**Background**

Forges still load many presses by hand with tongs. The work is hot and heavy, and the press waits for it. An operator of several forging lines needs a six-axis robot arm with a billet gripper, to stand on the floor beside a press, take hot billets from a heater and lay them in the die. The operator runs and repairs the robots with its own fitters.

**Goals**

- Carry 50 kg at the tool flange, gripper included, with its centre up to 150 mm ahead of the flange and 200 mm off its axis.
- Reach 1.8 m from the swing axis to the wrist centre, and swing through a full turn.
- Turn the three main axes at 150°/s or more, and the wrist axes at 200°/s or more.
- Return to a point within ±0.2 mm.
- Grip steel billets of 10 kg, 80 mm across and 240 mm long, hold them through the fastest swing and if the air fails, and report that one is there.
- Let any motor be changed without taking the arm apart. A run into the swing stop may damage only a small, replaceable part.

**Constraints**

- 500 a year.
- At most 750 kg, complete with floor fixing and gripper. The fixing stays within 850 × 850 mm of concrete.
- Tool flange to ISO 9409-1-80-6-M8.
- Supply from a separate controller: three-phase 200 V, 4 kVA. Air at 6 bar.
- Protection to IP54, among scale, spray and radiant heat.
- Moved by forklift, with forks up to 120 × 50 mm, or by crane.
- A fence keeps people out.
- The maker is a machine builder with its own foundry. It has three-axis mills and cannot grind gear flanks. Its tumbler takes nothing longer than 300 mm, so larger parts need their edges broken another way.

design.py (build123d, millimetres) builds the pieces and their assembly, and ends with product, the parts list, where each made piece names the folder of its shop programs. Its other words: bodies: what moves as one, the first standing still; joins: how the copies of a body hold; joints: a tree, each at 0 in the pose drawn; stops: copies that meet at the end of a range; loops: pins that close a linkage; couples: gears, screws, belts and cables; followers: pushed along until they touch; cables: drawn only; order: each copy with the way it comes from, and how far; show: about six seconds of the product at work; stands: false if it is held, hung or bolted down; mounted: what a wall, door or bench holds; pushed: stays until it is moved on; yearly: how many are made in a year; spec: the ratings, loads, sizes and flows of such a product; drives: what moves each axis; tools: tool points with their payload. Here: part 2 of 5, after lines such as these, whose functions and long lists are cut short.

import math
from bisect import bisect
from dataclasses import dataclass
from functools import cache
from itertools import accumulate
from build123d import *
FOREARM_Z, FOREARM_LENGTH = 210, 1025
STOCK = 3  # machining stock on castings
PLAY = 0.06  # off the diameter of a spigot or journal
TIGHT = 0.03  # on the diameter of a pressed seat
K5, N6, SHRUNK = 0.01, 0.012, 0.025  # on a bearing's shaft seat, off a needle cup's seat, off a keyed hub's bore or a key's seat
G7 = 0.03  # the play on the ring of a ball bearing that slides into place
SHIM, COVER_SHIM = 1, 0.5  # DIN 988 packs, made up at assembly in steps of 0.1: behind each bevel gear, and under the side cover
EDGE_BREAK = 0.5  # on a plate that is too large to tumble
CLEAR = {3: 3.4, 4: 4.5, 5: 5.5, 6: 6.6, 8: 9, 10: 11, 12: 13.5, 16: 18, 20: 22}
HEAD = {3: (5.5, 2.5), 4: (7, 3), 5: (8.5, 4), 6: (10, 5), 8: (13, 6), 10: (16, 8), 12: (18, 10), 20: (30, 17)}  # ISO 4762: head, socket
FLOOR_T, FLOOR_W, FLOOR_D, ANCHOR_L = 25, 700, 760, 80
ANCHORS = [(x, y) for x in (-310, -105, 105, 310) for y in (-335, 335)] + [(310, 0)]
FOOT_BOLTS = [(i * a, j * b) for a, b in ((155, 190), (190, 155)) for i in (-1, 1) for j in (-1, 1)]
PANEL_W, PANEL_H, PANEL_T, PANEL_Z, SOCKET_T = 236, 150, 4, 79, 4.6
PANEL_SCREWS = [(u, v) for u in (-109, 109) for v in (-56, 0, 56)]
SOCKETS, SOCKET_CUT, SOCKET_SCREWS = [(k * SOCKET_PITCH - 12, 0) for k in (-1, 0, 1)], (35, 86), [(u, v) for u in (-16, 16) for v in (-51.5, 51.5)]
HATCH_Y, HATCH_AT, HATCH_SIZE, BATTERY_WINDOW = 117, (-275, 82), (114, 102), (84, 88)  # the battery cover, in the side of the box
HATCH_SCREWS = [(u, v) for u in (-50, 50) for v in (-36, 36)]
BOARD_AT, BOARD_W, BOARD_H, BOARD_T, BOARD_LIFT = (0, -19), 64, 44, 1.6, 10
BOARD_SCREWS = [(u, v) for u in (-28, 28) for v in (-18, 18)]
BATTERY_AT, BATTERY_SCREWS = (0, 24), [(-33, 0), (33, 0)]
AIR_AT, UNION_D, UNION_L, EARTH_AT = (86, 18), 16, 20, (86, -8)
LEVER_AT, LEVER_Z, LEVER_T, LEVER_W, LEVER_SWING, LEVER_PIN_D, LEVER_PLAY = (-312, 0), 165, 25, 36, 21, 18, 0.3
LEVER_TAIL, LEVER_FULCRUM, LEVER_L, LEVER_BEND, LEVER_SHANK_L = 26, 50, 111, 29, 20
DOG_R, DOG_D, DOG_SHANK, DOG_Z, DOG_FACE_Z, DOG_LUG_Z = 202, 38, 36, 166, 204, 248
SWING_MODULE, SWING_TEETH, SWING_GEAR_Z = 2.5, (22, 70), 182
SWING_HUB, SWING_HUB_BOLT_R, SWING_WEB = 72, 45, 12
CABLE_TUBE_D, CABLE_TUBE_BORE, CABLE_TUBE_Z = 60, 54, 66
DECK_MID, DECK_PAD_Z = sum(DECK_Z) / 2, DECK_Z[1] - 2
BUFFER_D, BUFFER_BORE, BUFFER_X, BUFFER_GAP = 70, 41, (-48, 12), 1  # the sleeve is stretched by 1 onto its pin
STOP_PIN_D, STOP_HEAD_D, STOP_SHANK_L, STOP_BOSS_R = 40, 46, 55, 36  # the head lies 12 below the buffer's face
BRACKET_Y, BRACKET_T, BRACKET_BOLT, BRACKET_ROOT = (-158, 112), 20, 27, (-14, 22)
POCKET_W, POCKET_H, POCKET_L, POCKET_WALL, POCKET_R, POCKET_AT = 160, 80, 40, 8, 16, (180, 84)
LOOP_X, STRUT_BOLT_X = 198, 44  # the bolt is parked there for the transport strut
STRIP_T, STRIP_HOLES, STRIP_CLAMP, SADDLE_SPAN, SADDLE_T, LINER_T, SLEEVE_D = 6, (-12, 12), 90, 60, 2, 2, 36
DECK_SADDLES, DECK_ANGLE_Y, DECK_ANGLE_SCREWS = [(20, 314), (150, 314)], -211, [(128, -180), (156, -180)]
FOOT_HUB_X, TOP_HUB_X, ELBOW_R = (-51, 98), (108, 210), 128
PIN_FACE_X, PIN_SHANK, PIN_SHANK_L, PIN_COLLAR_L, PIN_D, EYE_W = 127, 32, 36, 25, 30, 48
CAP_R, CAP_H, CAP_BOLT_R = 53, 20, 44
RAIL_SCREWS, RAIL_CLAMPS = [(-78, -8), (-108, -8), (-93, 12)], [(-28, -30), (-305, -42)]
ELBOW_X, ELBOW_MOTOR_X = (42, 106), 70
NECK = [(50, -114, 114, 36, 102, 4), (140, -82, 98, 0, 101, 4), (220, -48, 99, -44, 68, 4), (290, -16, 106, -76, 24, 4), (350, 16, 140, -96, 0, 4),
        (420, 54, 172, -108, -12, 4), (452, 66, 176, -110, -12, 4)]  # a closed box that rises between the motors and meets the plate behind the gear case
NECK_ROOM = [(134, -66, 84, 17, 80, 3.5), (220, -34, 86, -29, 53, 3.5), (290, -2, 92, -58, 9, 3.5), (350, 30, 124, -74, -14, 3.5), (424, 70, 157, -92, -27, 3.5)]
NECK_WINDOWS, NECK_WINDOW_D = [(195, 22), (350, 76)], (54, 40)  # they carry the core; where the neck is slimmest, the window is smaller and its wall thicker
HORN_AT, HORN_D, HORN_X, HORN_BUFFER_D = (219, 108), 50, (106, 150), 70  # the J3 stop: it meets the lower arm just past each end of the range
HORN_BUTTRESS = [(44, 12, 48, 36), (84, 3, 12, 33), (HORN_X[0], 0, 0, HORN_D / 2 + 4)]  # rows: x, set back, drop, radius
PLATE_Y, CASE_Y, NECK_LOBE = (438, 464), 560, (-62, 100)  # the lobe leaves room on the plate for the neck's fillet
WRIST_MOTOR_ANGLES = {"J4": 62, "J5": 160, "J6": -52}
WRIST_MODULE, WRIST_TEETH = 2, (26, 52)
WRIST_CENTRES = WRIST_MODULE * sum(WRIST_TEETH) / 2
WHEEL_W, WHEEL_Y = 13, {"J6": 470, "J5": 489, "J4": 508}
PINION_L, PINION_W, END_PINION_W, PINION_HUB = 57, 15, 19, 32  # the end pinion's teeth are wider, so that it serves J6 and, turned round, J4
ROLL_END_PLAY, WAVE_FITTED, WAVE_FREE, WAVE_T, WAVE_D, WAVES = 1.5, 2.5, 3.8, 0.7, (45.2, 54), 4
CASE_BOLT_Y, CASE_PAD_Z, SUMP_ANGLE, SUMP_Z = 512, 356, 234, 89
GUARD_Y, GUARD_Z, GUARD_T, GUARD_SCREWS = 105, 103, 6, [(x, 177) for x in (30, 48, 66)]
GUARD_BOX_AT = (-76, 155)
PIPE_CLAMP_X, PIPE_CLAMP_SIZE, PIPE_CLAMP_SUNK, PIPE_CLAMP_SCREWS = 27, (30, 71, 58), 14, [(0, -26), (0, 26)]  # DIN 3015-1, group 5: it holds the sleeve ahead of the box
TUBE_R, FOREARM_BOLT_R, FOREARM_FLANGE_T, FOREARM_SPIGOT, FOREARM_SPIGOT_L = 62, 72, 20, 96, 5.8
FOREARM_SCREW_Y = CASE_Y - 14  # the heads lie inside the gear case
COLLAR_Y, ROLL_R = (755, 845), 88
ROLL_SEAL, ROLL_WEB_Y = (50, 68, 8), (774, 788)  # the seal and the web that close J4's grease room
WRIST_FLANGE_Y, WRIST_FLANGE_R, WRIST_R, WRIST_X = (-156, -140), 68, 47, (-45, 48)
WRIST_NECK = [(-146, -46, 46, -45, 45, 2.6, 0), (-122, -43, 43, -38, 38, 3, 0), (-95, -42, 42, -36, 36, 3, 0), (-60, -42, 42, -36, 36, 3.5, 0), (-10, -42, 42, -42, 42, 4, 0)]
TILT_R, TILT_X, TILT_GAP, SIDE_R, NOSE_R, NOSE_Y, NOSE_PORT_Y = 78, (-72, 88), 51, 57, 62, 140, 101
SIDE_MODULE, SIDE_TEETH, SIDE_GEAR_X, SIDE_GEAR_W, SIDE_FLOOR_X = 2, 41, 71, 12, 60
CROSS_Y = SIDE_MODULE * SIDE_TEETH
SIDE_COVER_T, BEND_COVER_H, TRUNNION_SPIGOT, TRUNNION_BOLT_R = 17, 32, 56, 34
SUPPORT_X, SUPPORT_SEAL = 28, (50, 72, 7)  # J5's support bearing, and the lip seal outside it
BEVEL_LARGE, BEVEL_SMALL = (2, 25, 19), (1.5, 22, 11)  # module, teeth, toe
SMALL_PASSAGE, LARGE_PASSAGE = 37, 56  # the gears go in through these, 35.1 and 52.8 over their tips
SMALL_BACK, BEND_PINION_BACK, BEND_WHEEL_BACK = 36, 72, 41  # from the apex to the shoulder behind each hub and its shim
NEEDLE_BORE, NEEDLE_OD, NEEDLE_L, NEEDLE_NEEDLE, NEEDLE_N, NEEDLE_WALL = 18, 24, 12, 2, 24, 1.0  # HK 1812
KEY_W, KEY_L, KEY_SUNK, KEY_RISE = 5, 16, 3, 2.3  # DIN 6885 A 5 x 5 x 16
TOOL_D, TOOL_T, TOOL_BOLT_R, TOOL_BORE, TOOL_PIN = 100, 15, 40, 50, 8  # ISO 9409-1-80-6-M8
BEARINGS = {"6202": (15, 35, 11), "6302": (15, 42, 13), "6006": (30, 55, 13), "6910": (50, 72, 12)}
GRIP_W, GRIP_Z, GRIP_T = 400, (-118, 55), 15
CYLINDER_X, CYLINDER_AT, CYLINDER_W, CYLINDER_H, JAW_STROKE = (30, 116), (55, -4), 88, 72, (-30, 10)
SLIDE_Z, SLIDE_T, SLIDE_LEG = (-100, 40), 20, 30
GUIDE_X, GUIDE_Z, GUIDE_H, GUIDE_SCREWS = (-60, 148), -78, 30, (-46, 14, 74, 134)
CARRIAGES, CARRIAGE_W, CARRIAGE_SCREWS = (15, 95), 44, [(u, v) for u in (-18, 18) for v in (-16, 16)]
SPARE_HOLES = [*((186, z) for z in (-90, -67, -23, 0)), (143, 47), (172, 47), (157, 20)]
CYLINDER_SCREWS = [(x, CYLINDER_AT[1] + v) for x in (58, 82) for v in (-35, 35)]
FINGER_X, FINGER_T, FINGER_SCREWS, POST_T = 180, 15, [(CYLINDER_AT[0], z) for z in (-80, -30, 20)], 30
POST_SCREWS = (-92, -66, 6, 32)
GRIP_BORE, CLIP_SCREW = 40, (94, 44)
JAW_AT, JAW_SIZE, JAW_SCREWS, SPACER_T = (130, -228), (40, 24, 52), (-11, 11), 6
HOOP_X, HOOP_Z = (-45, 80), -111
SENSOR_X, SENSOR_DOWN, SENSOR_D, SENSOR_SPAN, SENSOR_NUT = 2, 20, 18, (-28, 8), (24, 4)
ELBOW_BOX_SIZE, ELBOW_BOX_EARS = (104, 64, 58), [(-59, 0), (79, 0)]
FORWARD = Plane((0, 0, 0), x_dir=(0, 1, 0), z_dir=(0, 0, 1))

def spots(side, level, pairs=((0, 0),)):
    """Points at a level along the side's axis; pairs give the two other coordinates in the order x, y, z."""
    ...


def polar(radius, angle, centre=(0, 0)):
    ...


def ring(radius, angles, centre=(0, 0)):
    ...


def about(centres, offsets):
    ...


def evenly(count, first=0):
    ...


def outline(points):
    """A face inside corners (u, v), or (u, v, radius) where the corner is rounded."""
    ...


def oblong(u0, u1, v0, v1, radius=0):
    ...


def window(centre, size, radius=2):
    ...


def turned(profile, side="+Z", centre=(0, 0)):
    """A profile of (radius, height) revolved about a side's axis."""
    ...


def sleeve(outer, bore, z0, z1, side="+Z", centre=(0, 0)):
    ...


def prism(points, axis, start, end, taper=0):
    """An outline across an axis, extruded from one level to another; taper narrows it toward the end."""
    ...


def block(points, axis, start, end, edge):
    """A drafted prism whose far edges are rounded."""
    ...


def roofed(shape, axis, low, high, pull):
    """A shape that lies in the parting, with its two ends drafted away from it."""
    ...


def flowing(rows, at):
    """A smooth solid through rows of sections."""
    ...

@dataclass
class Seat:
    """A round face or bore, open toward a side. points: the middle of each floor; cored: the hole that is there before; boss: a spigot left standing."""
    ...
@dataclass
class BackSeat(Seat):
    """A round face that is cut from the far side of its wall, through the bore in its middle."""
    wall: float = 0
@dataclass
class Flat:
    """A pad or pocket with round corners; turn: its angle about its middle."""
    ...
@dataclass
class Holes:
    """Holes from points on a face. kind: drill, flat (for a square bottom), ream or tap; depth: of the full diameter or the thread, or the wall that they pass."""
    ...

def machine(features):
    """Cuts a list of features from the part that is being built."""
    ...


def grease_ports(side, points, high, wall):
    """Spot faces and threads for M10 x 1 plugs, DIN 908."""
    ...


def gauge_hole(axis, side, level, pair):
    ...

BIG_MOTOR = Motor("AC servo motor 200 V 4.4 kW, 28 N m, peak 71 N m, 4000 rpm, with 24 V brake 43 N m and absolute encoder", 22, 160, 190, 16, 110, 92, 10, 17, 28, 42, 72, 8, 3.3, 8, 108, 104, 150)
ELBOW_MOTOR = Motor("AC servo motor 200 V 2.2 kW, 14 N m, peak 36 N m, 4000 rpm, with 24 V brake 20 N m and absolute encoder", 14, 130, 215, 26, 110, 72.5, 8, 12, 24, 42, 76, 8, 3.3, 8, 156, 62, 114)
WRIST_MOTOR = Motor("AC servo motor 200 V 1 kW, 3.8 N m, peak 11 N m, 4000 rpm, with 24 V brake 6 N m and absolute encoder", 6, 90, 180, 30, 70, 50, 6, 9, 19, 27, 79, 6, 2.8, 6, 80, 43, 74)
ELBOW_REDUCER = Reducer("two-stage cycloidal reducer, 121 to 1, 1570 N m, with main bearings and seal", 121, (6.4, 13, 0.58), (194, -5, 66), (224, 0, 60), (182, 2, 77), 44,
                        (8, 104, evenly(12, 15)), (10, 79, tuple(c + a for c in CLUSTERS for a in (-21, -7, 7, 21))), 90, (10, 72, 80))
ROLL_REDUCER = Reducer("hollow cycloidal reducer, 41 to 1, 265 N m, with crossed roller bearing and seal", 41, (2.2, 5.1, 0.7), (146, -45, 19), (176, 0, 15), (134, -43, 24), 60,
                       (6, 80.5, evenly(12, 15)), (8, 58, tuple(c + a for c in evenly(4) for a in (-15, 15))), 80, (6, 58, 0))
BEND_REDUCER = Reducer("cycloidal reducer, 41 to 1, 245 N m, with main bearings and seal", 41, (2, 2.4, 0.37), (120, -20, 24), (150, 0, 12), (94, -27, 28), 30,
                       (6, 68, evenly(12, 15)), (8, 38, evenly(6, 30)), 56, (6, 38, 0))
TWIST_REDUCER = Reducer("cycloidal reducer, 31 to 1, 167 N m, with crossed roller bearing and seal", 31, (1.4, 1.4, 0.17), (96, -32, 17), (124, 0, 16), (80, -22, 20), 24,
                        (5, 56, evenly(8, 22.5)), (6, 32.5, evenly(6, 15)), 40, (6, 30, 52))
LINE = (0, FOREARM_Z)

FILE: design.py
WRIST_MOTORS_AT = ring(WRIST_CENTRES, WRIST_MOTOR_ANGLES.values(), LINE)
LOBE_ANGLES = sorted(angle % 360 for angle in (*WRIST_MOTOR_ANGLES.values(), SUMP_ANGLE))
LOBES = ring(WRIST_CENTRES, LOBE_ANGLES, LINE)
CASE_BOLTS = [polar(50, angle + aside, lobe) for angle, lobe in zip(LOBE_ANGLES, LOBES) for aside in (-45, 45)]
CASE_DOWELS = ring(126, (WRIST_MOTOR_ANGLES["J4"] + 8, WRIST_MOTOR_ANGLES["J5"] + 8), LINE)
FOREARM_BOLTS, FOREARM_DOWEL = ring(FOREARM_BOLT_R, evenly(6, 24), LINE), ring(FOREARM_BOLT_R, [-6], LINE)
CASE_PORTS, CASE_DRAIN = spots("+Z", CASE_PAD_Z, [(48, 488)]), spots("-Z", SUMP_Z, [(-58, 488)])
ELBOW_PORTS = spots("-X", ELBOW_MOTOR_X, ring(80, (0, 180)))
PLATE_T = PLATE_Y[1] - PLATE_Y[0]
ELBOW_CUTS = [
    Seat("J3 reducer face", "+X", spots("+X", ELBOW_X[1]), 2 * ELBOW_R + 6, STOCK, cored=100),
    Seat("J3 reducer pilot", "+X", spots("+X", ELBOW_X[1] - 6), ELBOW_REDUCER.case[0], 6, cored=100, fit=True),
    Seat("J3 motor face", "-X", spots("-X", ELBOW_MOTOR_X), 226, STOCK + 2, cored=100),
    Seat("J3 motor pilot", "-X", spots("-X", ELBOW_MOTOR_X + 8), ELBOW_MOTOR.pilot, 8, cored=100, fit=True),
    Holes("J3 reducer screws", "-X", spots("-X", ELBOW_MOTOR_X, ELBOW_REDUCER.case_ring()), CLEAR[8], ELBOW_X[1] - ELBOW_MOTOR_X, through=True),
    Holes("J3 motor screws", "-X", spots("-X", ELBOW_MOTOR_X, ELBOW_MOTOR.bolts), 8, 20, "tap"),
    Holes("J3 grease ports", "-X", ELBOW_PORTS, 10, ELBOW_X[1] - 6 - ELBOW_MOTOR_X, "tap", through=True, fine=1),
    Flat("gear case face", "+Y", spots("+Y", PLATE_Y[1], [(-12, 196)]), 320, 390, STOCK, corner=40),
    Seat("wrist motor pilots", "+Y", spots("+Y", PLATE_Y[0] - STOCK - 1, WRIST_MOTORS_AT), WRIST_MOTOR.pilot, PLATE_T + STOCK + 1, cored=60, fit=True),
    Seat("J6 shaft bearing seat", "+Y", spots("+Y", PLATE_Y[1] - 11, [LINE]), BEARINGS["6202"][1] + G7, 11, fit=True),
    Seat("J6 shaft relief", "+Y", spots("+Y", PLATE_Y[1] - 13, [LINE]), 29, 2),
    BackSeat("wrist motor faces", "-Y", spots("-Y", PLATE_Y[0], WRIST_MOTORS_AT), 115, 8, cored=WRIST_MOTOR.pilot, wall=PLATE_T),
    Holes("wrist motor screws", "-Y", spots("-Y", PLATE_Y[0], [(x + u, z + v) for x, z in WRIST_MOTORS_AT for u, v in WRIST_MOTOR.bolts]), 6, 14, "tap"),
    Holes("gear case screws", "+Y", spots("+Y", PLATE_Y[1], CASE_BOLTS), 10, PLATE_T + STOCK + 4, "tap"),
    Holes("gear case dowels", "+Y", spots("+Y", PLATE_Y[1], CASE_DOWELS), 8, 10, "ream"),
    Flat("guard pad", "+Z", spots("+Z", GUARD_Z, [(48, 160)]), 72, 62, 12),
    Holes("guard screws", "+Z", spots("+Z", GUARD_Z, GUARD_SCREWS), 8, 16, "tap"),
    gauge_hole("J3", "+Z", ELBOW_R, (88, 0)),
]
LUG_ANGLES, LUG_X = (119, 234), (58, 98)
# drilled first, to hold the casting on the mill
ELBOW_JIG = [Holes("lifting holes", "+X", spots("+X", LUG_X[1], ring(141, LUG_ANGLES)), 8, LUG_X[1] - LUG_X[0], through=True),
             Holes("cable tie holes", "+X", spots("+X", 90, ring(14, (90, 270), NECK_WINDOWS[0])), 8, 40, through=True)]
CASE_CUTS = [
    Flat("joint face", "-Y", spots("-Y", PLATE_Y[1], [(-12, 220)]), 320, 350, STOCK, corner=40),
    Holes("dowels", "-Y", spots("-Y", PLATE_Y[1], CASE_DOWELS), 8, 11, "ream"),
    Seat("forearm face", "+Y", spots("+Y", CASE_Y, [LINE]), 190, STOCK, cored=62),
    Seat("forearm pilot", "+Y", spots("+Y", CASE_Y - 6, [LINE]), FOREARM_SPIGOT, 6, cored=62, fit=True),
    Seat("J4 shaft bearing seat", "+Y", spots("+Y", CASE_Y - 18, [LINE]), BEARINGS["6910"][1] + G7, 12, cored=62, fit=True),
    Seat("hub passage", "+Y", spots("+Y", 533, [LINE]), 67, CASE_Y - 18 - 533, cored=62),
    Seat("screw wells", "+Y", spots("+Y", CASE_BOLT_Y, CASE_BOLTS), 28, CASE_Y - CASE_BOLT_Y),
    Holes("gear case screws", "-Y", spots("-Y", PLATE_Y[1], CASE_BOLTS), CLEAR[10], CASE_BOLT_Y - PLATE_Y[1], through=True),
    Holes("forearm screw wells", "-Y", spots("-Y", PLATE_Y[1], FOREARM_BOLTS), 20, FOREARM_SCREW_Y - PLATE_Y[1], "flat"),
    Holes("forearm screws", "+Y", spots("+Y", CASE_Y, FOREARM_BOLTS), CLEAR[10], CASE_Y - FOREARM_SCREW_Y, through=True),
    Holes("forearm dowel", "+Y", spots("+Y", CASE_Y, FOREARM_DOWEL), 8, 10, "ream"),
    Flat("equipment pad", "+Z", spots("+Z", CASE_PAD_Z, [(12, 488)]), 140, 70, STOCK + 1),
    Holes("equipment threads", "+Z", spots("+Z", CASE_PAD_Z, [(x, y) for x in (-30, 0) for y in (476, 500)]), 8, 14, "tap"),
    Holes("grease ports", "+Z", CASE_PORTS, 10, 11, "tap", fine=1),
    Holes("grease ways", "+Z", CASE_PORTS, 6, 50, through=True),
    *grease_ports("-Z", CASE_DRAIN, 5, 31),
]


def rounded(corners, radius):
    with BuildSketch() as sketch:
        add(outline(corners))
        offset(amount=radius)
    return sketch.face()


def lobed(spread, radius):
    """The outline round the three wrist motors and the sump."""
    return rounded(ring(spread, LOBE_ANGLES, LINE), radius)


@cache
def elbow_skin():
    left, right = ELBOW_X
    with BuildPart() as part:
        add(flowing(NECK, Plane.YZ))
        add(turned([(0, left), (ELBOW_R, left, 8), (ELBOW_R - 1.2, right + STOCK), (0, right + STOCK)], "+X"))
        fillet(part.edges(Select.NEW), 5)
        for angle in LUG_ANGLES:
            add(Rot(angle, 0, 0) * block([(118, -26), (152, -16, 8), (152, 16, 8), (118, 26)], "X", *LUG_X, 4))
        add(block(oblong(20, 76, 134, 186, 8), "Z", 82, GUARD_Z + STOCK, 1))
        add(prism(rounded([*LOBES[:2], NECK_LOBE, LOBES[3]], 63), "Y", PLATE_Y[0] - STOCK, PLATE_Y[1] + STOCK))
        fillet(part.edges(Select.NEW), 8)
        add(elbow_horn())
    return part.part


def elbow_horn():
    """The horn of the J3 stop on its buttress, which is hollowed where the J6 motor is drawn back, and for the key to its screw."""
    (y, z), (root, end), r = HORN_AT, HORN_X, HORN_D / 2
    with BuildPart() as part:
        for x, back, drop, radius in HORN_BUTTRESS:
            with BuildSketch(Plane.YZ.offset(x)), Locations((y - back, z - drop)):
                Circle(radius)
        loft()
        add(turned([(0, root - 2), (r + 3, root - 2), (r + 3, root), (r, root, 2), (r - 0.8, end, 3), (0, end)], "+X", HORN_AT))
        add(sleeve(WRIST_MOTOR.frame + 12, 0, y - 60, y + 60, "+Y", WRIST_MOTORS_AT[2]), mode=Mode.SUBTRACT)
        add([prism(oblong(u - 7, u + 7, v - 7, v + 30, 6), "Y", y - 60, y + 60) for u, v in about([WRIST_MOTORS_AT[2]], WRIST_MOTOR.bolts)], mode=Mode.SUBTRACT)
    return part.part


@cache
def neck_room():
    with BuildPart() as part:
        add(flowing(NECK_ROOM, Plane.YZ))
        add([sleeve(d, 0, -180, inside, "+X", at) for at, d, inside in zip(NECK_WINDOWS, NECK_WINDOW_D, (20, -50))])
    return part.part


@cache
def elbow_rooms():
    floor, back = ELBOW_MOTOR_X - STOCK, PLATE_Y[0] - STOCK
    well = turned([(0, -180), (117, -180), (117, 0), (115, floor, 3), (51, floor), (50, ELBOW_X[1] + STOCK), (0, ELBOW_X[1] + STOCK)], "+X")
    return [well, neck_room(), *(turned([(0, back), (30.5, back), (31.5, back + 50), (0, back + 50)], "+Y", at) for at in WRIST_MOTORS_AT)]


def make_elbow_housing():
    with BuildPart() as part:
        add(elbow_skin())
        add(elbow_rooms(), mode=Mode.SUBTRACT)
        machine(ELBOW_JIG + ELBOW_CUTS)
    return part.part


@cache
def gear_case_skin():
    back = PLATE_Y[1] - STOCK
    with BuildPart() as part:
        rows = ((back, WRIST_CENTRES, 63), (515, WRIST_CENTRES, 61.5), (533, 68, 63.6), (549, 42, 70.2), (CASE_Y + STOCK, 6, 79.6))
        loft([Plane.XZ.offset(-y) * lobed(spread, radius) for y, spread, radius in rows], ruled=True)
        add(block(oblong(-48, 72, 290, CASE_PAD_Z + STOCK, 8), "Y", back, 513, 4))
    return part.part


@cache
def gear_case_room():
    """The room for the wheels and pinions"""
    back = PLATE_Y[1] - STOCK - 1
    with BuildPart() as part:
        add(turned([(0, back), (59, back), (57, 534, 5), (32, 534), (31, CASE_Y + 5), (0, CASE_Y + 5)], "+Y", LINE))
        add([turned([(0, back), (34, back), (31.5, 535, 6), (0, 535)], "+Y", at) for at in LOBES])
    return part.part


def make_gear_case():
    with BuildPart() as part:
        add(gear_case_skin())
        add(gear_case_room(), mode=Mode.SUBTRACT)
        machine(CASE_CUTS)
    return part.part


# ================================================================ forearm
COLLAR_PORTS = {side: spots(side, level, [(808, FOREARM_Z)]) for side, level in (("+X", ROLL_R - 2), ("-X", 2 - ROLL_R))}  # grease in and out for J4
FOREARM_CUTS = [
    Seat("spigot end", "-Y", spots("-Y", CASE_Y - FOREARM_SPIGOT_L, [LINE]), 170, STOCK + 1, cored=56),
    Seat("flange face and spigot", "-Y", spots("-Y", CASE_Y, [LINE]), 172, FOREARM_SPIGOT_L, boss=FOREARM_SPIGOT - PLAY, fit=True),
    Seat("shaft passage", "-Y", spots("-Y", CASE_Y + 22, [LINE]), 66, 22 + FOREARM_SPIGOT_L, cored=56),
    Holes("flange screws", "-Y", spots("-Y", CASE_Y, FOREARM_BOLTS), 10, FOREARM_FLANGE_T, "tap", through=True),
    Holes("flange dowel", "-Y", spots("-Y", CASE_Y, FOREARM_DOWEL), 8, FOREARM_FLANGE_T, "ream", through=True),
    Seat("J4 reducer face", "+Y", spots("+Y", COLLAR_Y[1], [LINE]), 2 * ROLL_R + 6, STOCK, cored=138),
    Seat("J4 reducer pilot", "+Y", spots("+Y", COLLAR_Y[1] - 30, [LINE]), ROLL_REDUCER.case[0], 30, cored=138, fit=True),
    Seat("seal seat", "+Y", spots("+Y", ROLL_WEB_Y[1] - ROLL_SEAL[2], [LINE]), ROLL_SEAL[1], ROLL_SEAL[2], cored=56, fit=True),
    Holes("J4 reducer screws", "+Y", spots("+Y", COLLAR_Y[1], ROLL_REDUCER.case_ring(LINE)), 6, 17, "tap"),
    *(cut for side, points in COLLAR_PORTS.items() for cut in grease_ports(side, points, 3, 13)),
    gauge_hole("J4", "-X", -ROLL_R, (COLLAR_Y[1] - 12, FOREARM_Z)),
]


@cache
def forearm_skin():
    back, flange, (collar, front) = CASE_Y - FOREARM_SPIGOT_L - STOCK, CASE_Y + FOREARM_FLANGE_T, COLLAR_Y
    return turned([(0, back), (82, back), (82, flange), (TUBE_R - 1, flange, 2.5), (TUBE_R + 1, 640, 20), (TUBE_R - 2, 650, 20), (TUBE_R - 2, collar - 14, 14),
                   (ROLL_R - 4, collar + 8, 8), (ROLL_R - 4, 790), (ROLL_R, 796, 4), (ROLL_R, front + STOCK), (0, front + STOCK)], "+Y", LINE)


@cache
def forearm_room():
    front, (behind, before) = COLLAR_Y[1], ROLL_WEB_Y
    return turned([(0, CASE_Y - 30), (29, CASE_Y - 30), (29, CASE_Y + 16), (50, CASE_Y + 26, 8), (50, behind, 10), (29, behind), (29, before), (75, before, 6), (75, front - 30),
                   (70, front - 24), (70, front + 30), (0, front + 30)], "+Y", LINE)


def make_forearm():
    with BuildPart() as part:
        add(forearm_skin())
        add(forearm_room(), mode=Mode.SUBTRACT)
        machine(FOREARM_CUTS)
    return part.part


# ================================================================ wrist body
WRIST_SCREW_Y = WRIST_FLANGE_Y[1] - 2
PINION_SEAT_Y = (-BEND_PINION_BACK - BEARINGS["6006"][2] - 3, -BEND_PINION_BACK + 2)
WRIST_PORTS = {"+Z": spots("+Z", WRIST_R - 2), "-Z": spots("-Z", 2 - WRIST_R)}  # grease in and out for the two bevel pairs
WRIST_CUTS = [
    Seat("J4 carrier face", "-Y", spots("-Y", WRIST_FLANGE_Y[0]), 2 * WRIST_FLANGE_R + 6, STOCK + 1, cored=46),
    Seat("J4 carrier pilot", "-Y", spots("-Y", WRIST_FLANGE_Y[0] + 5), ROLL_REDUCER.pilot, 5, cored=46, fit=True),
    Seat("pinion passage", "-Y", spots("-Y", PINION_SEAT_Y[0]), LARGE_PASSAGE, PINION_SEAT_Y[0] - WRIST_FLANGE_Y[0] - 5, cored=46),
    Seat("J5 shaft bearing seat", "-Y", spots("-Y", PINION_SEAT_Y[1]), BEARINGS["6006"][1] + G7, PINION_SEAT_Y[1] - PINION_SEAT_Y[0], cored=46, fit=True, lead=False),
    Holes("J4 carrier screws", "-Y", spots("-Y", WRIST_FLANGE_Y[0], ROLL_REDUCER.carrier_ring()), CLEAR[8], 17, through=True),
    ROLL_REDUCER.dowel_hole("-Y", WRIST_FLANGE_Y[0]),
    Seat("J5 carrier face", "-X", spots("-X", WRIST_X[0]), 2 * WRIST_R + 6, STOCK + 1, cored=46),
    Seat("J5 carrier pilot", "-X", spots("-X", WRIST_X[0] + 16), BEND_REDUCER.pilot, 16, cored=46, fit=True),
    Holes("J5 carrier screws", "-X", spots("-X", WRIST_X[0], BEND_REDUCER.carrier_ring()), 8, 21.5, "tap"),
    BEND_REDUCER.dowel_hole("-X", WRIST_X[0]),
    gauge_hole("J4", "-X", -WRIST_FLANGE_R, ((WRIST_FLANGE_Y[0] + WRIST_SCREW_Y) / 2, 0)),
    Seat("support face", "+X", spots("+X", WRIST_X[1]), 2 * WRIST_R + 6, STOCK + 1, cored=46),
    Seat("support bearing and seal seat", "+X", spots("+X", SUPPORT_X), BEARINGS["6910"][1] - TIGHT, WRIST_X[1] - SUPPORT_X, cored=46, fit=True),
    Seat("support bearing relief", "+X", spots("+X", SUPPORT_X - 2), 66, 2, cored=46),
    *(cut for side, points in WRIST_PORTS.items() for cut in grease_ports(side, points, 3, 18)),
    gauge_hole("J5", "+Z", WRIST_R, (22, 0)),
]


@cache
def wrist_skin():
    with BuildPart() as part:
        add(flowing(WRIST_NECK, FORWARD))
        add(sleeve(2 * WRIST_R, 0, WRIST_X[0] - STOCK, WRIST_X[1] + STOCK, "+X"))
        fillet(part.edges(Select.NEW), 4)
        add(sleeve(2 * WRIST_FLANGE_R, 0, WRIST_FLANGE_Y[0] - STOCK, WRIST_SCREW_Y, "+Y"))
        fillet(part.edges(Select.NEW), 3)
    return part.part


@cache
def wrist_room():
    """The room for the two bevel pairs"""
    with BuildPart() as part:
        add(turned([(0, -70), (24, -70), (24, -36), (29, -31), (29, 70), (0, 70)], "+X"))
        add(turned([(0, -180), (24, -180), (24, -75), (29, -69), (29, -8), (0, -8)], "+Y"))
    return part.part


def make_wrist_body():
    with BuildPart() as part:
        add(wrist_skin())
        add(wrist_room(), mode=Mode.SUBTRACT)
        machine(WRIST_CUTS)
    return part.part


# ================================================================ tilting housing and its covers
CROSS = (CROSS_Y, 0)
SIDE_SCREWS = ring(51, (90, 150, 210, 270)) + ring(51, (-90, 90), CROSS)
SIDE_DOWELS = [(CROSS_Y / 2, -51), (CROSS_Y / 2, 51)]
TRUNNION_BOLTS = ring(TRUNNION_BOLT_R, evenly(4, 45))
SIDE_PORTS = spots("+Z", SIDE_COVER_T, [(CROSS_Y / 2, -26), (CROSS_Y / 2, 26)])
NOSE_PORTS = {side: spots(side, level, [(0, NOSE_PORT_Y)]) for side, level in (("+Z", NOSE_R + 1), ("-Z", -NOSE_R - 1))}  # grease in and out for the last bevel pair and J6
COVER_SEAT = BEARINGS["6202"][2] + COVER_SHIM
TILT_HOLD = Holes("rear J5 reducer screws", "-X", spots("-X", TILT_X[0], [p for p in BEND_REDUCER.case_ring() if p[0] < 0]), 6, -TILT_GAP - TILT_X[0], "tap", through=True)
TILT_CUTS = [
    Seat("J5 reducer face", "-X", spots("-X", TILT_X[0]), 2 * TILT_R + 6, STOCK + 1, cored=112),
    Seat("J5 reducer bore", "-X", spots("-X", -TILT_GAP + 2), BEND_REDUCER.case[0], -TILT_GAP + 2 - TILT_X[0], cored=104, fit=True),
    Flat("cover face", "+X", spots("+X", TILT_X[1], [(CROSS_Y / 2, 0)]), 260, 180, STOCK + 1, corner=40),
    Flat("gear room", "+X", spots("+X", SIDE_FLOOR_X, [(CROSS_Y / 2, 0)]), CROSS_Y + 90, 90, TILT_X[1] - SIDE_FLOOR_X, corner=45),
    Seat("trunnion bore", "+X", spots("+X", TILT_GAP - 1), TRUNNION_SPIGOT, SIDE_FLOOR_X - TILT_GAP + 1, fit=True),
    Seat("cross shaft bearing seat", "+X", spots("+X", SMALL_BACK, [CROSS]), BEARINGS["6302"][1] + G7, SIDE_FLOOR_X - SMALL_BACK, fit=True),
    Seat("cross bevel passage", "+X", spots("+X", 4, [CROSS]), SMALL_PASSAGE, SMALL_BACK - 4),
    Holes("J5 reducer screws", "-X", spots("-X", TILT_X[0], [p for p in BEND_REDUCER.case_ring() if p[0] > 0]), 6, 14, "tap"),
    TILT_HOLD,
    Holes("trunnion screws", "+X", spots("+X", SIDE_FLOOR_X, TRUNNION_BOLTS), 5, SIDE_FLOOR_X - TILT_GAP, "tap", through=True),
    Holes("cover screws", "+X", spots("+X", TILT_X[1], SIDE_SCREWS), 5, 12, "tap"),
    Holes("cover dowels", "+X", spots("+X", TILT_X[1], SIDE_DOWELS), 5, 6, "ream"),
    Seat("J6 reducer face", "+Y", spots("+Y", NOSE_Y), 2 * NOSE_R + 6, STOCK + 1, cored=86),
    Seat("J6 reducer bore", "+Y", spots("+Y", NOSE_Y - 33), TWIST_REDUCER.case[0], 33, fit=True),
    Seat("bevel room", "+Y", spots("+Y", CROSS_Y), 40, NOSE_Y - 33 - CROSS_Y),
    Holes("J6 reducer screws", "+Y", spots("+Y", NOSE_Y, TWIST_REDUCER.case_ring()), 5, 16, "tap"),
    *(Seat("grease port faces", side, points, 19, STOCK) for side, points in NOSE_PORTS.items()),
    *(Holes("grease ports", side, points, 10, 10, "tap", fine=1) for side, points in NOSE_PORTS.items()),
    *(Holes("grease ways", side, points, 6, NOSE_R - 17, through=True) for side, points in NOSE_PORTS.items()),
    gauge_hole("J5", "+Z", SIDE_R, (62, 0)),
    gauge_hole("J6", "+Z", NOSE_R, (0, NOSE_Y - 12)),
]
SIDE_COVER_CUTS = [
    Flat("joint face", "-Z", spots("-Z", 0, [(CROSS_Y / 2, 0)]), 260, 180, STOCK, corner=40),
    Seat("bearing seats", "-Z", spots("-Z", COVER_SEAT, [(0, 0), CROSS]), BEARINGS["6202"][1] + G7, COVER_SEAT, fit=True),
    Seat("shaft reliefs", "-Z", spots("-Z", COVER_SEAT + 1, [(0, 0), CROSS]), 29, 1),
    Holes("dowels", "-Z", spots("-Z", 0, SIDE_DOWELS), 5, 6.5, "ream"),
    Seat("screw wells", "+Z", spots("+Z", 6, SIDE_SCREWS), 9.5, SIDE_COVER_T - 6),
    Holes("screws", "+Z", spots("+Z", 6, SIDE_SCREWS), CLEAR[5], 6, through=True),
    *grease_ports("+Z", [p - Vector(0, 0, 2) for p in SIDE_PORTS], 2, SIDE_COVER_T - 2),
]


def side_outline(radius):
    with BuildSketch() as sketch:
        with Locations((CROSS_Y / 2, 0)):
            SlotCenterToCenter(CROSS_Y, 2 * radius)
    return sketch.face()

@cache
def tilt_skin():
    left, right, boss = TILT_X[0] - STOCK - 1, TILT_X[1] + STOCK + 1, NOSE_R + 1 + STOCK
    with BuildPart() as part:
        add(roofed(sleeve(2 * TILT_R, 0, left - 1, -TILT_GAP + 1, "+X"), "X", left, -TILT_GAP, "Z"))
        add(roofed(prism([(30, -66), (126, -44, 8), (128, 0), (126, 44, 8), (30, 66)], "X", -70, -48), "X", -68, -TILT_GAP, "Z"))
        add(roofed(prism(side_outline(SIDE_R), "X", TILT_GAP - 1, right + 1), "X", TILT_GAP, right, "Z"))
        add(prism([(53, 0), (55, -10, 8), (81, -42, 8), (124, -42, 6), (126, 0), (124, 42, 6), (81, 42, 8), (55, 10, 8)], "X", -56, 56))
        add(roofed(turned([(0, 76), (36, 76), (NOSE_R, 96, 12), (NOSE_R, NOSE_Y + 8), (0, NOSE_Y + 8)], "+Y"), "Y", 60, NOSE_Y + STOCK + 1, "Z"))
        add(turned([(0, -boss), (9, -boss), (11, 0), (9, boss), (0, boss)], "+Z", (0, NOSE_PORT_Y)))
    return part.part


@cache
def tilt_rooms():
    return [sleeve(113, 0, -100, -TILT_GAP + 2, "+X"), turned([(0, 111), (43, 111, 3), (44, 170), (0, 170)], "+Y")]


def make_tilt_housing():
    with BuildPart() as part:
        add(tilt_skin())
        add(tilt_rooms(), mode=Mode.SUBTRACT)
        machine(TILT_CUTS)
    return part.part


@cache
def side_cover_skin():
    with BuildPart() as part:
        loft([Plane.XY.offset(z) * side_outline(radius) for z, radius in ((-STOCK, SIDE_R + 0.2), (10, SIDE_R - 0.3), (SIDE_COVER_T, SIDE_R - 13))], ruled=True)
    return part.part


def make_side_cover():
    with BuildPart() as part:
        add(side_cover_skin())
        machine(SIDE_COVER_CUTS)
    return part.part


# ================================================================ turned pieces
@dataclass
class Turning:
    """A turned piece along z. outside and bore: (diameter, from, to), from the bottom up; edge: the chamfer at its top."""
    outside: list
    bore: list = ()
    cuts: list = ()
    teeth: tuple = ()  # module, number, from, to
    keyway: tuple = ()  # width, reach from the axis
    edge: float = 0.4

    def contour(self, steps, sense):
        """Corners (radius, z) of the outside (sense 1) or a run of bores (-1), with a lead-in at every end and step."""
        points = []
        for k, (d, z0, z1) in enumerate(steps):
            r = d / 2
            low = 0.4 if k == 0 or (d - steps[k - 1][0]) * sense > 1 else 0
            high = 0.4 if k == len(steps) - 1 or (d - steps[k + 1][0]) * sense > 1 else 0
            if k == len(steps) - 1 and sense > 0:
                high = self.edge
            if not d or self.teeth and d == tip(*self.teeth[:2]):
                low = high = 0
            points += [(r - sense * low, z0), (r, z0 + low)] if low else [(r, z0)]
            points += [(r, z1 - high), (r - sense * high, z1)] if high else [(r, z1)]
        return points

    @property
    def span(self):
        return self.outside[0][1], self.outside[-1][2]


# In modules, off each tooth. The flanks are finish-hobbed before hardening and not ground after it, so the backlash leaves room for the quench's movement
BACKLASH = 0.045


def tip(module, count):
    return module * (count + 2)


def toothed(module, count):
    """An involute wheel of 20 degrees, with a tooth on +x."""
    pitch, angle = module * count / 2, math.radians(20)
    base, root = pitch * math.cos(angle), pitch - 1.25 * module
    involute = lambda a: math.tan(a) - a
    half = lambda r: math.degrees((math.pi / 2 - BACKLASH) * module / (2 * pitch) + involute(angle) - involute(math.acos(min(1, base / r))))
    start, edges = max(root, base), []
    radii = (start, (start + pitch + module) / 2, pitch + module)
    for turn in evenly(count):
        up, down = ([polar(r, turn + sense * half(r)) for r in radii] for sense in (-1, 1))
        foot, next_foot = polar(root, turn + half(root)), polar(root, turn + 360 / count - half(root))
        edges += [Edge.make_three_point_arc(*up), Edge.make_line(up[2], down[2]), Edge.make_three_point_arc(*down), Edge.make_line(foot, next_foot)]
        if start > root:
            edges += [Edge.make_line(polar(root, turn - half(root)), up[0]), Edge.make_line(down[0], foot)]
    return Face(Wire(edges))


def key_seats(d, levels):
    """Seats for DIN 6885 A keys on the +x side of a shaft."""
    return Flat("key seats", "+X", spots("+X", d / 2 - KEY_SUNK, [(0, z) for z in levels]), KEY_L, KEY_W - SHRUNK, KEY_SUNK + 0.2, corner=(KEY_W - SHRUNK) / 2, turn=90)


def keyed(d):
    return KEY_W, d / 2 + KEY_RISE


def make_turned(piece):
    bottom, top = piece.span
    with BuildPart() as part:
        inside = piece.contour(piece.bore, -1) or [(0, bottom), (0, top)]
        revolve(Plane.XZ * outline(piece.contour(piece.outside, 1) + inside[::-1]), Axis.Z)
        if piece.teeth:
            module, count, z0, z1 = piece.teeth
            with BuildSketch(Plane.XY.offset(z0)):
                Circle(tip(module, count) / 2 + 1)
                add(toothed(module, count), mode=Mode.SUBTRACT)
            extrude(amount=z1 - z0, mode=Mode.SUBTRACT)
        if piece.keyway:
            with BuildSketch(Plane.XY.offset(bottom)):
                Rectangle(piece.keyway[1], piece.keyway[0], align=(Align.MIN, Align.CENTER))
            extrude(amount=top - bottom, mode=Mode.SUBTRACT)
        machine(piece.cuts)
    return part.part


def wrist_pinion(start, width=PINION_W):
    """A motor pinion whose teeth stand in one of the three planes of the gear case."""
    steps = [(PINION_HUB, 0, start), (tip(WRIST_MODULE, WRIST_TEETH[0]), start, start + width), (PINION_HUB, start + width, PINION_L)]
    return Turning([s for s in steps if s[2] > s[1]], [(WRIST_MOTOR.shaft, 0, PINION_L)], teeth=(WRIST_MODULE, WRIST_TEETH[0], start, start + width),
                   keyway=(WRIST_MOTOR.key, WRIST_MOTOR.shaft / 2 + WRIST_MOTOR.key_rise))


def sunk_screws(size, level, top, pairs):
    """Counterbored holes from the top of a disc that stands on z = 0."""
    return [Seat("counterbores", "+Z", spots("+Z", level, pairs), HEAD[size][0] + 1.5, top - level), Holes("screw holes", "+Z", spots("+Z", level, pairs), CLEAR[size], level, through=True)]


WHEEL_D, WHEEL_TEETH = tip(WRIST_MODULE, WRIST_TEETH[1]), (WRIST_MODULE, WRIST_TEETH[1])
SWING_HUB_BOLTS, CAP_BOLTS, TOOL_BOLTS = ring(SWING_HUB_BOLT_R, evenly(6)), ring(CAP_BOLT_R, evenly(6)), ring(TOOL_BOLT_R, evenly(6, 30))
SHAFT_Y = {"J4": 523, "J5": WHEEL_Y["J5"], "J6": PLATE_Y[1] - 11}  # rear ends of the nested shafts
SHAFT_KEYS = {"J4": (9.5, 297), "J5": (9.5, 474), "J6": (22.5, 546), "side": (15, 68.5)}
SIDE_SHAFT_X = BEVEL_SMALL[2]

SWING_PINION = Turning([(tip(SWING_MODULE, SWING_TEETH[0]), 0, 31)], [(BIG_MOTOR.shaft, 0, 31)], teeth=(SWING_MODULE, SWING_TEETH[0], 0, 31),
                       keyway=(BIG_MOTOR.key, BIG_MOTOR.shaft / 2 + BIG_MOTOR.key_rise))
SWING_WHEEL = Turning([(tip(SWING_MODULE, SWING_TEETH[1]), 0, 24)], [(SWING_HUB, 0, SWING_WEB), (140, SWING_WEB, 24)],
                      [Holes("screw holes", "+Z", spots("+Z", SWING_WEB, SWING_HUB_BOLTS), CLEAR[6], SWING_WEB, through=True)], (SWING_MODULE, SWING_TEETH[1], 0, 24))
CABLE_TUBE = Turning([(CABLE_TUBE_D - PLAY, 0, 25), (62, 25, 150), (CABLE_TUBE_D + 3 * TIGHT, 150, 174)], [(CABLE_TUBE_BORE, 0, 174)])
END_PINION, MIDDLE_PINION = wrist_pinion(0, END_PINION_W), wrist_pinion(23)
J4_WHEEL = Turning([(WHEEL_D, 0, WHEEL_W), (66, WHEEL_W, 20), (56, 20, 34 - WAVE_FITTED)], [(55 + G7, 0, 13), (45, 13, 34 - WAVE_FITTED)], teeth=(*WHEEL_TEETH, 0, WHEEL_W), keyway=keyed(45))
J5_WHEEL = Turning([(WHEEL_D, 0, WHEEL_W), (42, WHEEL_W, 19)], [(30 - SHRUNK, 0, 19)], teeth=(*WHEEL_TEETH, 0, WHEEL_W), keyway=keyed(30))
J6_WHEEL = Turning([(26, 0, 6), (WHEEL_D, 6, 6 + WHEEL_W), (48, 6 + WHEEL_W, 23 - PLAY)], [(15 - SHRUNK, 0, 23 - PLAY)], teeth=(*WHEEL_TEETH, 6, 6 + WHEEL_W), keyway=keyed(15))
SIDE_GEAR = Turning([(tip(SIDE_MODULE, SIDE_TEETH), 0, SIDE_GEAR_W), (26, SIDE_GEAR_W, 17)], [(15 - SHRUNK, 0, 17)], teeth=(SIDE_MODULE, SIDE_TEETH, 0, SIDE_GEAR_W), keyway=keyed(15))
J4_SHAFT = Turning([(45 - TIGHT, 0, 19), (50 + K5, 19, 31), (54, 31, 249), (ROLL_SEAL[0], 249, 279 - ROLL_END_PLAY), (45 - TIGHT, 279 - ROLL_END_PLAY, 315)],
                   [(35, 0, 315)], [key_seats(45, SHAFT_KEYS["J4"])])
J5_SHAFT = Turning([(30 + K5, -1.5, 33), (33, 33, 450), (30 + K5, 450, 498)], [(21, -1.5, 486), (NEEDLE_OD - N6, 486, 498)], [key_seats(30, SHAFT_KEYS["J5"])])
J6_SHAFT = Turning([(15 + K5, 0, 34), (19, 34, 519), (NEEDLE_BORE, 519, 536), (15 + K5, 536, 561)], cuts=[key_seats(15, SHAFT_KEYS["J6"])])
SIDE_SHAFT = Turning([(15 + K5, 0, 38), (22, 38, 60), (15 + K5, 60, 88)], cuts=[key_seats(15, SHAFT_KEYS["side"])])
# The trunnion slides in its seal and its bearing, with its shoulder 1 off the seal: the reducer alone locates J5.
TRUNNION = Turning([(50 - G7, SUPPORT_X - SMALL_BACK, 13), (TRUNNION_SPIGOT - TIGHT, 13, 24), (80, 24, 28)], [(SMALL_PASSAGE, SUPPORT_X - SMALL_BACK, 0), (BEARINGS["6302"][1] + G7, 0, 28)],
                   [Holes("screw holes", "+Z", spots("+Z", 28, TRUNNION_BOLTS), CLEAR[5], 4, through=True)])
PIN_L = PIN_COLLAR_L + EYE_W + 0.3
BALANCER_PIN = Turning([(PIN_SHANK + 2 * TIGHT, -PIN_SHANK_L, 0), (42, 0, PIN_COLLAR_L), (PIN_D - PLAY, PIN_COLLAR_L, PIN_L)], cuts=[Holes("end thread", "+Z", spots("+Z", PIN_L), 8, 19, "tap")])
STOP_L = BUFFER_X[1] - BUFFER_X[0]
STOP_PIN = Turning([(STOP_PIN_D + 2 * TIGHT, -STOP_SHANK_L, 0), (STOP_PIN_D + 2, 0, STOP_L), (STOP_HEAD_D, STOP_L, STOP_L + 5)],
                   cuts=[Holes("pulling thread", "+Z", spots("+Z", STOP_L + 5), 12, 20, "tap")])
BALANCER_CAP = Turning([(2 * CAP_R, 0, CAP_H)], [(60, 0, 15), (0, 15, CAP_H)], sunk_screws(5, 12, CAP_H, CAP_BOLTS), edge=3)
LEVER_PIN = Turning([(LEVER_PIN_D - 2 + TIGHT, -LEVER_SHANK_L, 0), (LEVER_PIN_D - LEVER_PLAY, 0, LEVER_T + 0.5), (24, LEVER_T + 0.5, LEVER_T + 3)])
STOP_DOG = Turning([(DOG_SHANK + 2 * TIGHT, DOG_FACE_Z - DOG_LUG_Z, 0), (DOG_D, 0, DOG_FACE_Z - DOG_Z)], edge=1)
BEND_PORTS = spots("+Z", BEND_COVER_H - 2, [(-22, 0), (22, 0)])
BEND_COVER = Turning([(BEND_REDUCER.flange[0], 0, BEND_COVER_H)], [(BEND_REDUCER.case[0], 0, 20), (0, 20, BEND_COVER_H)],
                     sunk_screws(6, 11, BEND_COVER_H, BEND_REDUCER.case_ring()) + grease_ports("+Z", BEND_PORTS, 2, BEND_COVER_H - 22), edge=8)
TOOL_FLANGE = Turning([(TOOL_D, 0, TOOL_T)], [(TWIST_REDUCER.pilot, 0, 4.5), (0, 4.5, 9), (TOOL_BORE, 9, TOOL_T)],
                      [*sunk_screws(6, 8, TOOL_T, TWIST_REDUCER.carrier_ring()), Holes("tool threads", "+Z", spots("+Z", TOOL_T, TOOL_BOLTS), 8, TOOL_T, "tap", through=True),
                       Holes("tool pin hole", "+Z", spots("+Z", TOOL_T, [(TOOL_BOLT_R, 0)]), TOOL_PIN, 8, "ream"), TWIST_REDUCER.dowel_hole("-Z", 0)])
CENTRING_RING = Turning([(TOOL_BORE - TIGHT, -5.8, 0), (GRIP_BORE - TIGHT, 0, 10)], [(30, -5.8, 10)])  # ISO 9409-1 recess


def make_swing_pinion():
    return make_turned(SWING_PINION)


def make_swing_wheel():
    return make_turned(SWING_WHEEL)


def make_cable_tube():
    return make_turned(CABLE_TUBE)


def make_end_pinion():
    return make_turned(END_PINION)


def make_middle_pinion():
    return make_turned(MIDDLE_PINION)


def make_j4_wheel():
    return make_turned(J4_WHEEL)


def make_j5_wheel():
    return make_turned(J5_WHEEL)


def make_j6_wheel():
    return make_turned(J6_WHEEL)


def make_side_gear():
    return make_turned(SIDE_GEAR)


def make_j4_shaft():
    return make_turned(J4_SHAFT)


def make_j5_shaft():
    return make_turned(J5_SHAFT)


def make_j6_shaft():
    return make_turned(J6_SHAFT)


def make_side_shaft():
    return make_turned(SIDE_SHAFT)


def make_trunnion():
    return make_turned(TRUNNION)


def make_balancer_pin():
    return make_turned(BALANCER_PIN)


def make_stop_pin():
    return make_turned(STOP_PIN)


def make_lever_pin():
    return make_turned(LEVER_PIN)


def make_stop_dog():
    return make_turned(STOP_DOG)


def make_balancer_cap():
    return make_turned(BALANCER_CAP)


def make_bend_cover():
    return make_turned(BEND_COVER)


def make_tool_flange():
    return make_turned(TOOL_FLANGE)


def make_centring_ring():
    return make_turned(CENTRING_RING)


# ================================================================ pieces cut from plate
@dataclass
class Blank:
    """A flat piece on z = 0. edge: an outline or a diameter; holes: (diameter, places); windows: outlines; threads and drilled: (size, places)."""
    t: float
    edge: list
    holes: list = ()
    windows: list = ()
    threads: list = ()
    drilled: list = ()

    @property
    def cuts(self):
        return [Holes(what, "+Z", spots("+Z", self.t, places), size, self.t, kind, through=True)
                for what, kind, holes in (("threads", "tap", self.threads), ("holes", "drill", self.drilled)) for size, places in holes]

    def face(self):
        with BuildSketch() as sketch:
            if isinstance(self.edge, list):
                add(outline(self.edge))
            else:
                Circle(self.edge / 2)
            for corners in self.windows:
                add(outline(corners), mode=Mode.SUBTRACT)
            for d, places in self.holes:
                with Locations(*places):
                    Circle(d / 2, mode=Mode.SUBTRACT)
        return sketch.face()


def make_flat(blank):
    with BuildPart() as part:
        extrude(blank.face(), blank.t, dir=(0, 0, 1))
        machine(blank.cuts)
    return part.part


SADDLE_HOLES = [(0, -SADDLE_SPAN / 2), (0, SADDLE_SPAN / 2)]
SENSOR_SCREWS = [(SENSOR_X + u, HOOP_Z) for u in (-22, 22)]
FLOOR_PLATE = Blank(FLOOR_T, oblong(-FLOOR_W / 2, FLOOR_W / 2, -FLOOR_D / 2, FLOOR_D / 2, 5), [(20, ANCHORS)], threads=[(20, FOOT_BOLTS)])
PANEL = Blank(PANEL_T, window((0, 0), (PANEL_W, PANEL_H), 6), [(CLEAR[6], PANEL_SCREWS), (UNION_D + 0.5, [AIR_AT])],
              [window(socket, SOCKET_CUT) for socket in SOCKETS], [(4, about(SOCKETS, SOCKET_SCREWS)), (6, [EARTH_AT])])
BATTERY_COVER = Blank(PANEL_T, window((0, 0), HATCH_SIZE, 9), [(CLEAR[5], HATCH_SCREWS), (4.2, about([BOARD_AT], BOARD_SCREWS))], threads=[(3, about([BATTERY_AT], BATTERY_SCREWS))])
BRACKET_FOOT_PLATE = Blank(BRACKET_T, oblong(-42, 42, BRACKET_ROOT[0] - 3, BRACKET_ROOT[1] + 4, 3), drilled=[(CLEAR[12], [(-BRACKET_BOLT, 0), (BRACKET_BOLT, 0)])])
POCKET_FLOOR = POCKET_AT[1] - POCKET_H / 2
BRACKET_ARM = Blank(BRACKET_T, [(BRACKET_T, BRACKET_ROOT[0]), (60, -15, 20), (82, -25, 20), (185, -17, 30), (244, 34, 6), (244, POCKET_FLOOR), (116, POCKET_FLOOR), (92, 31, 20), (BRACKET_T, BRACKET_ROOT[1])],
                    [(28, [(108, 5)])], threads=[(10, [(STRUT_BOLT_X, 4)])])
LIFTING_LOOP = Blank(BRACKET_T, [(-46, 0), (-31, 0), (-14, 36, 17), (14, 36, 17), (31, 0), (46, 0), (22, 50, 30), (-22, 50, 30)])
HARNESS_STRIP = Blank(STRIP_T, [(-21, -11, 3), (21, -11, 3), (21, 30, 6), (14, 45, 6), (14, 131, 3), (-14, 131, 3), (-14, 45, 6), (-21, 30, 6)],
                      [(CLEAR[6], [(u, 0) for u in STRIP_HOLES])], threads=[(6, about([(0, STRIP_CLAMP)], SADDLE_HOLES))])
HARNESS_RAIL = Blank(STRIP_T, [(-335, -84, 6), (0, -84, 6), (0, 0, 6), (-60, 24, 10), (-130, 24, 10), (-355, 0, 4)],
                     [(CLEAR[6], RAIL_SCREWS)], threads=[(6, about(RAIL_CLAMPS, SADDLE_HOLES))])
SENSOR_HOOP = Blank(STRIP_T, [(HOOP_X[0] - 8, HOOP_Z + 5.5), (HOOP_X[0] - 8, -192, 16), (HOOP_X[1] + 8, -192, 16), (HOOP_X[1] + 8, HOOP_Z + 5.5), (HOOP_X[1] - 8, HOOP_Z + 5.5),
                              (HOOP_X[1] - 8, -180, 6), (HOOP_X[0] + 8, -180, 6), (HOOP_X[0] + 8, HOOP_Z + 5.5)], [(CLEAR[4], [(x, HOOP_Z - 1) for x in HOOP_X])])
END_WASHER = Blank(4, 42, [(CLEAR[8], [(0, 0)])])
JAW_HOLES = [(u, 0) for u in JAW_SCREWS]
FINGER = Blank(FINGER_T, [(20, 40, 4), (20, -108, 10), (108, -165, 14), (108, -242, 4), (152, -242, 4), (152, -140, 14), (78, -90, 14), (78, 40, 4)])
FINGER_CUTS = [Holes("finger screws", "+Z", spots("+Z", FINGER_T, FINGER_SCREWS), CLEAR[8], FINGER_T, through=True),
               Holes("jaw screws", "+Z", spots("+Z", FINGER_T, about([JAW_AT], JAW_HOLES)), CLEAR[6], FINGER_T, through=True)]


def make_floor_plate():
    with BuildPart() as part:
        add(make_flat(FLOOR_PLATE))
        chamfer(part.faces().sort_by(Axis.Z)[-1].outer_wire().edges(), EDGE_BREAK)
    return part.part


def make_connector_panel():
    return make_flat(PANEL)


def make_battery_cover():
    return make_flat(BATTERY_COVER)


def make_bracket_foot():
    return make_flat(BRACKET_FOOT_PLATE)


def make_bracket_arm():
    return make_flat(BRACKET_ARM)


def make_lifting_loop():
    return make_flat(LIFTING_LOOP)


def make_harness_strip():
    return make_flat(HARNESS_STRIP)


def make_harness_rail():
    return make_flat(HARNESS_RAIL)


def make_sensor_hoop():
    return make_flat(SENSOR_HOOP)


def make_end_washer():
    return make_flat(END_WASHER)


def make_finger():
    with BuildPart() as part:
        extrude(FINGER.face(), FINGER_T, dir=(0, 0, 1))
        machine(FINGER_CUTS)
    return part.part


LEVER_CUTS = [Holes("pivot", "+Z", spots("+Z", LEVER_T), LEVER_PIN_D, LEVER_T, through=True)]


def lever_face():
    with BuildSketch() as sketch:
        add(outline([(-LEVER_TAIL, -LEVER_W / 2, 3), (LEVER_L, -LEVER_W / 2), (LEVER_L, LEVER_W / 2), (-LEVER_TAIL, LEVER_W / 2, 3)]))
        with Locations((LEVER_L, 0)):
            Circle(LEVER_W / 2)
    return sketch.face()


def make_stop_lever():
    with BuildPart() as part:
        extrude(lever_face(), LEVER_T, dir=(0, 0, 1))
        machine(LEVER_CUTS)
    return part.part


def make_fork_pocket():
    with BuildPart() as part:
        with BuildSketch():
            RectangleRounded(POCKET_W, POCKET_H, POCKET_R)
            RectangleRounded(POCKET_W - 2 * POCKET_WALL, POCKET_H - 2 * POCKET_WALL, POCKET_R - POCKET_WALL, mode=Mode.SUBTRACT)
        extrude(amount=POCKET_L / 2, both=True)
    return part.part


@dataclass
class Angle:
    """An upright plate whose foot is bent forward at a radius of its thickness. tab: the foot's sides; toe: its end; edge: the outline above it."""
    t: float
    back: float
    floor: float
    tab: tuple
    toe: float
    edge: list
    screws: list
    threads: list  # size, places

    @property
    def knee(self):
        return self.floor + 2 * self.t

    @property
    def cuts(self):
        return [Holes("threads", "-Y", spots("-Y", self.back, places), size, self.t, "tap", through=True) for size, places in self.threads]


GUARD_BOX_SCREWS, PIPE_CLAMP_AT = about([GUARD_BOX_AT], ELBOW_BOX_EARS), (PIPE_CLAMP_X, GUARD_BOX_AT[1])
MOTOR_GUARD = Angle(GUARD_T, GUARD_Y, GUARD_Z, (14, 80), 188, [(80, 150, 6), (42, 197, 6), (-114, 197, 6), (-156, 152, 6), (-140, 118, 6), (14, 118, 2)],
                    GUARD_SCREWS, [(5, GUARD_BOX_SCREWS), (6, about([PIPE_CLAMP_AT], PIPE_CLAMP_SCREWS))])
HARNESS_BRACKET = Angle(STRIP_T, DECK_ANGLE_Y, DECK_PAD_Z, (114, 170), -168,
                        [(170, 354, 4), (136, 354, 4), (136, 331, 4), (34, 331, 4), (34, 354, 4), (6, 354, 4), (6, 274, 4), (34, 274, 4), (34, 293, 4), (114, 293, 8)],
                        DECK_ANGLE_SCREWS, [(6, about(DECK_SADDLES, SADDLE_HOLES))])


def make_angle(a):
    front, foot = a.back + a.t, a.floor + a.t
    with BuildPart() as part:
        add(prism([(a.tab[0], a.knee), (a.tab[1], a.knee), *a.edge], "Y", a.back, front))
        add(prism([(a.back, a.knee + 0.5), (a.back, a.floor, 2 * a.t), (a.toe, a.floor), (a.toe, foot), (front, foot, a.t), (front, a.knee + 0.5)], "X", *a.tab))
        machine([Holes("foot screws", "+Z", spots("+Z", foot, a.screws), CLEAR[8], a.t, through=True), *a.cuts])
    return part.part


def make_motor_guard():
    return make_angle(MOTOR_GUARD)


def make_harness_bracket():
    return make_angle(HARNESS_BRACKET)


def make_battery_board():
    """Joins the encoder back-up cells to the six encoders"""
    with BuildPart() as part:
        with BuildSketch():
            Rectangle(BOARD_W, BOARD_H)
            with Locations(*BOARD_SCREWS):
                Circle(1.6, mode=Mode.SUBTRACT)
        extrude(amount=BOARD_T)
    return part.part


# ================================================================ gripper
POST_X = -FINGER_X + POST_T / 2
GRIP_CUTS = [
    Seat("flange screw counterbores", "+Y", spots("+Y", 6.5, TOOL_BOLTS), 14.5, GRIP_T - 6.5),
    Seat("centring bore", "+Y", spots("+Y", -0.5), GRIP_BORE, GRIP_T + 0.5, fit=True),
    Flat("hose slots", "+Y", spots("+Y", -0.5, [(138, -28), (138, -54)]), 72, 10, GRIP_T + 0.5, corner=5),
    Holes("flange screws", "+Y", spots("+Y", GRIP_T, TOOL_BOLTS), CLEAR[8], GRIP_T, through=True),
    Holes("flange pin", "+Y", spots("+Y", GRIP_T, [(TOOL_BOLT_R, 0)]), TOOL_PIN, GRIP_T, "ream", through=True),
    Holes("post screws", "+Y", spots("+Y", GRIP_T, [(POST_X, z) for z in POST_SCREWS]), CLEAR[8], GRIP_T, through=True),
    Holes("cylinder screws", "+Y", spots("+Y", GRIP_T, CYLINDER_SCREWS), 8, GRIP_T, "tap", through=True),
    Holes("rail screws", "+Y", spots("+Y", GRIP_T, [(x, GUIDE_Z) for x in GUIDE_SCREWS]), 5, GRIP_T, "tap", through=True),
    Holes("spare holes", "+Y", spots("+Y", GRIP_T, SPARE_HOLES), CLEAR[6], GRIP_T, through=True),
    Holes("hose clip screw", "+Y", spots("+Y", GRIP_T, [CLIP_SCREW]), 5, GRIP_T, "tap", through=True),
    Holes("hoop and sensor screws", "+Y", spots("+Y", GRIP_T, [(x, HOOP_Z - 1) for x in HOOP_X] + SENSOR_SCREWS), 4, GRIP_T, "tap", through=True),
]
GRIP_EDGE = oblong(-GRIP_W / 2, GRIP_W / 2, *GRIP_Z, 5)
POST_CUTS = [Holes("plate screws", "-Y", spots("-Y", GRIP_T, [(POST_X, z) for z in POST_SCREWS]), 8, 18, "tap"),
             Holes("finger screws", "-X", spots("-X", -FINGER_X, FINGER_SCREWS), 8, 18, "tap")]
SLIDE_Y, SLIDE_SCREWS = GRIP_T + GUIDE_H, about([(x, GUIDE_Z) for x in CARRIAGES], CARRIAGE_SCREWS)
ROD_SCREW = spots("+X", FINGER_X - 9, [CYLINDER_AT])
SLIDE_EDGE = [(-12, SLIDE_Z[0], 3), (FINGER_X, SLIDE_Z[0]), (FINGER_X, SLIDE_Z[1]), (FINGER_X - SLIDE_LEG, SLIDE_Z[1], 3),
              (FINGER_X - SLIDE_LEG, GUIDE_Z + CARRIAGE_W / 2, 10), (-12, GUIDE_Z + CARRIAGE_W / 2, 3)]
SLIDE_CUTS = [Holes("carriage screws", "+Y", spots("+Y", SLIDE_Y + SLIDE_T, SLIDE_SCREWS), CLEAR[5], SLIDE_T, through=True),
              Seat("rod screw counterbore", "+X", ROD_SCREW, 14, 9), Holes("rod screw", "+X", ROD_SCREW, CLEAR[8], SLIDE_LEG - 9, through=True),
              Holes("finger screws", "+X", spots("+X", FINGER_X, FINGER_SCREWS), 8, 18, "tap")]
JAW_CUTS = [Holes("jaw screws", "-Z", spots("-Z", 0, JAW_HOLES), 6, 12, "tap"),
            Flat("grip grooves", "+Z", spots("+Z", JAW_SIZE[2] - 2, [(u, 0) for u in (-11, 0, 11)]), 34, 6, 2, corner=3, turn=90)]


def make_gripper_plate():
    with BuildPart() as part:
        add(prism(GRIP_EDGE, "Y", 0, GRIP_T))
        machine(GRIP_CUTS)
    return part.part


def make_finger_post():
    """Carries the fixed finger"""
    with BuildPart() as part:
        add(prism(oblong(-FINGER_X, -FINGER_X + POST_T, *SLIDE_Z), "Y", GRIP_T, GRIP_T + 60))
        machine(POST_CUTS)
    return part.part


def make_finger_slide():
    """Carries the moving finger on the two carriages"""
    with BuildPart() as part:
        add(prism(SLIDE_EDGE, "Y", SLIDE_Y, SLIDE_Y + SLIDE_T))
        machine(SLIDE_CUTS)
    return part.part
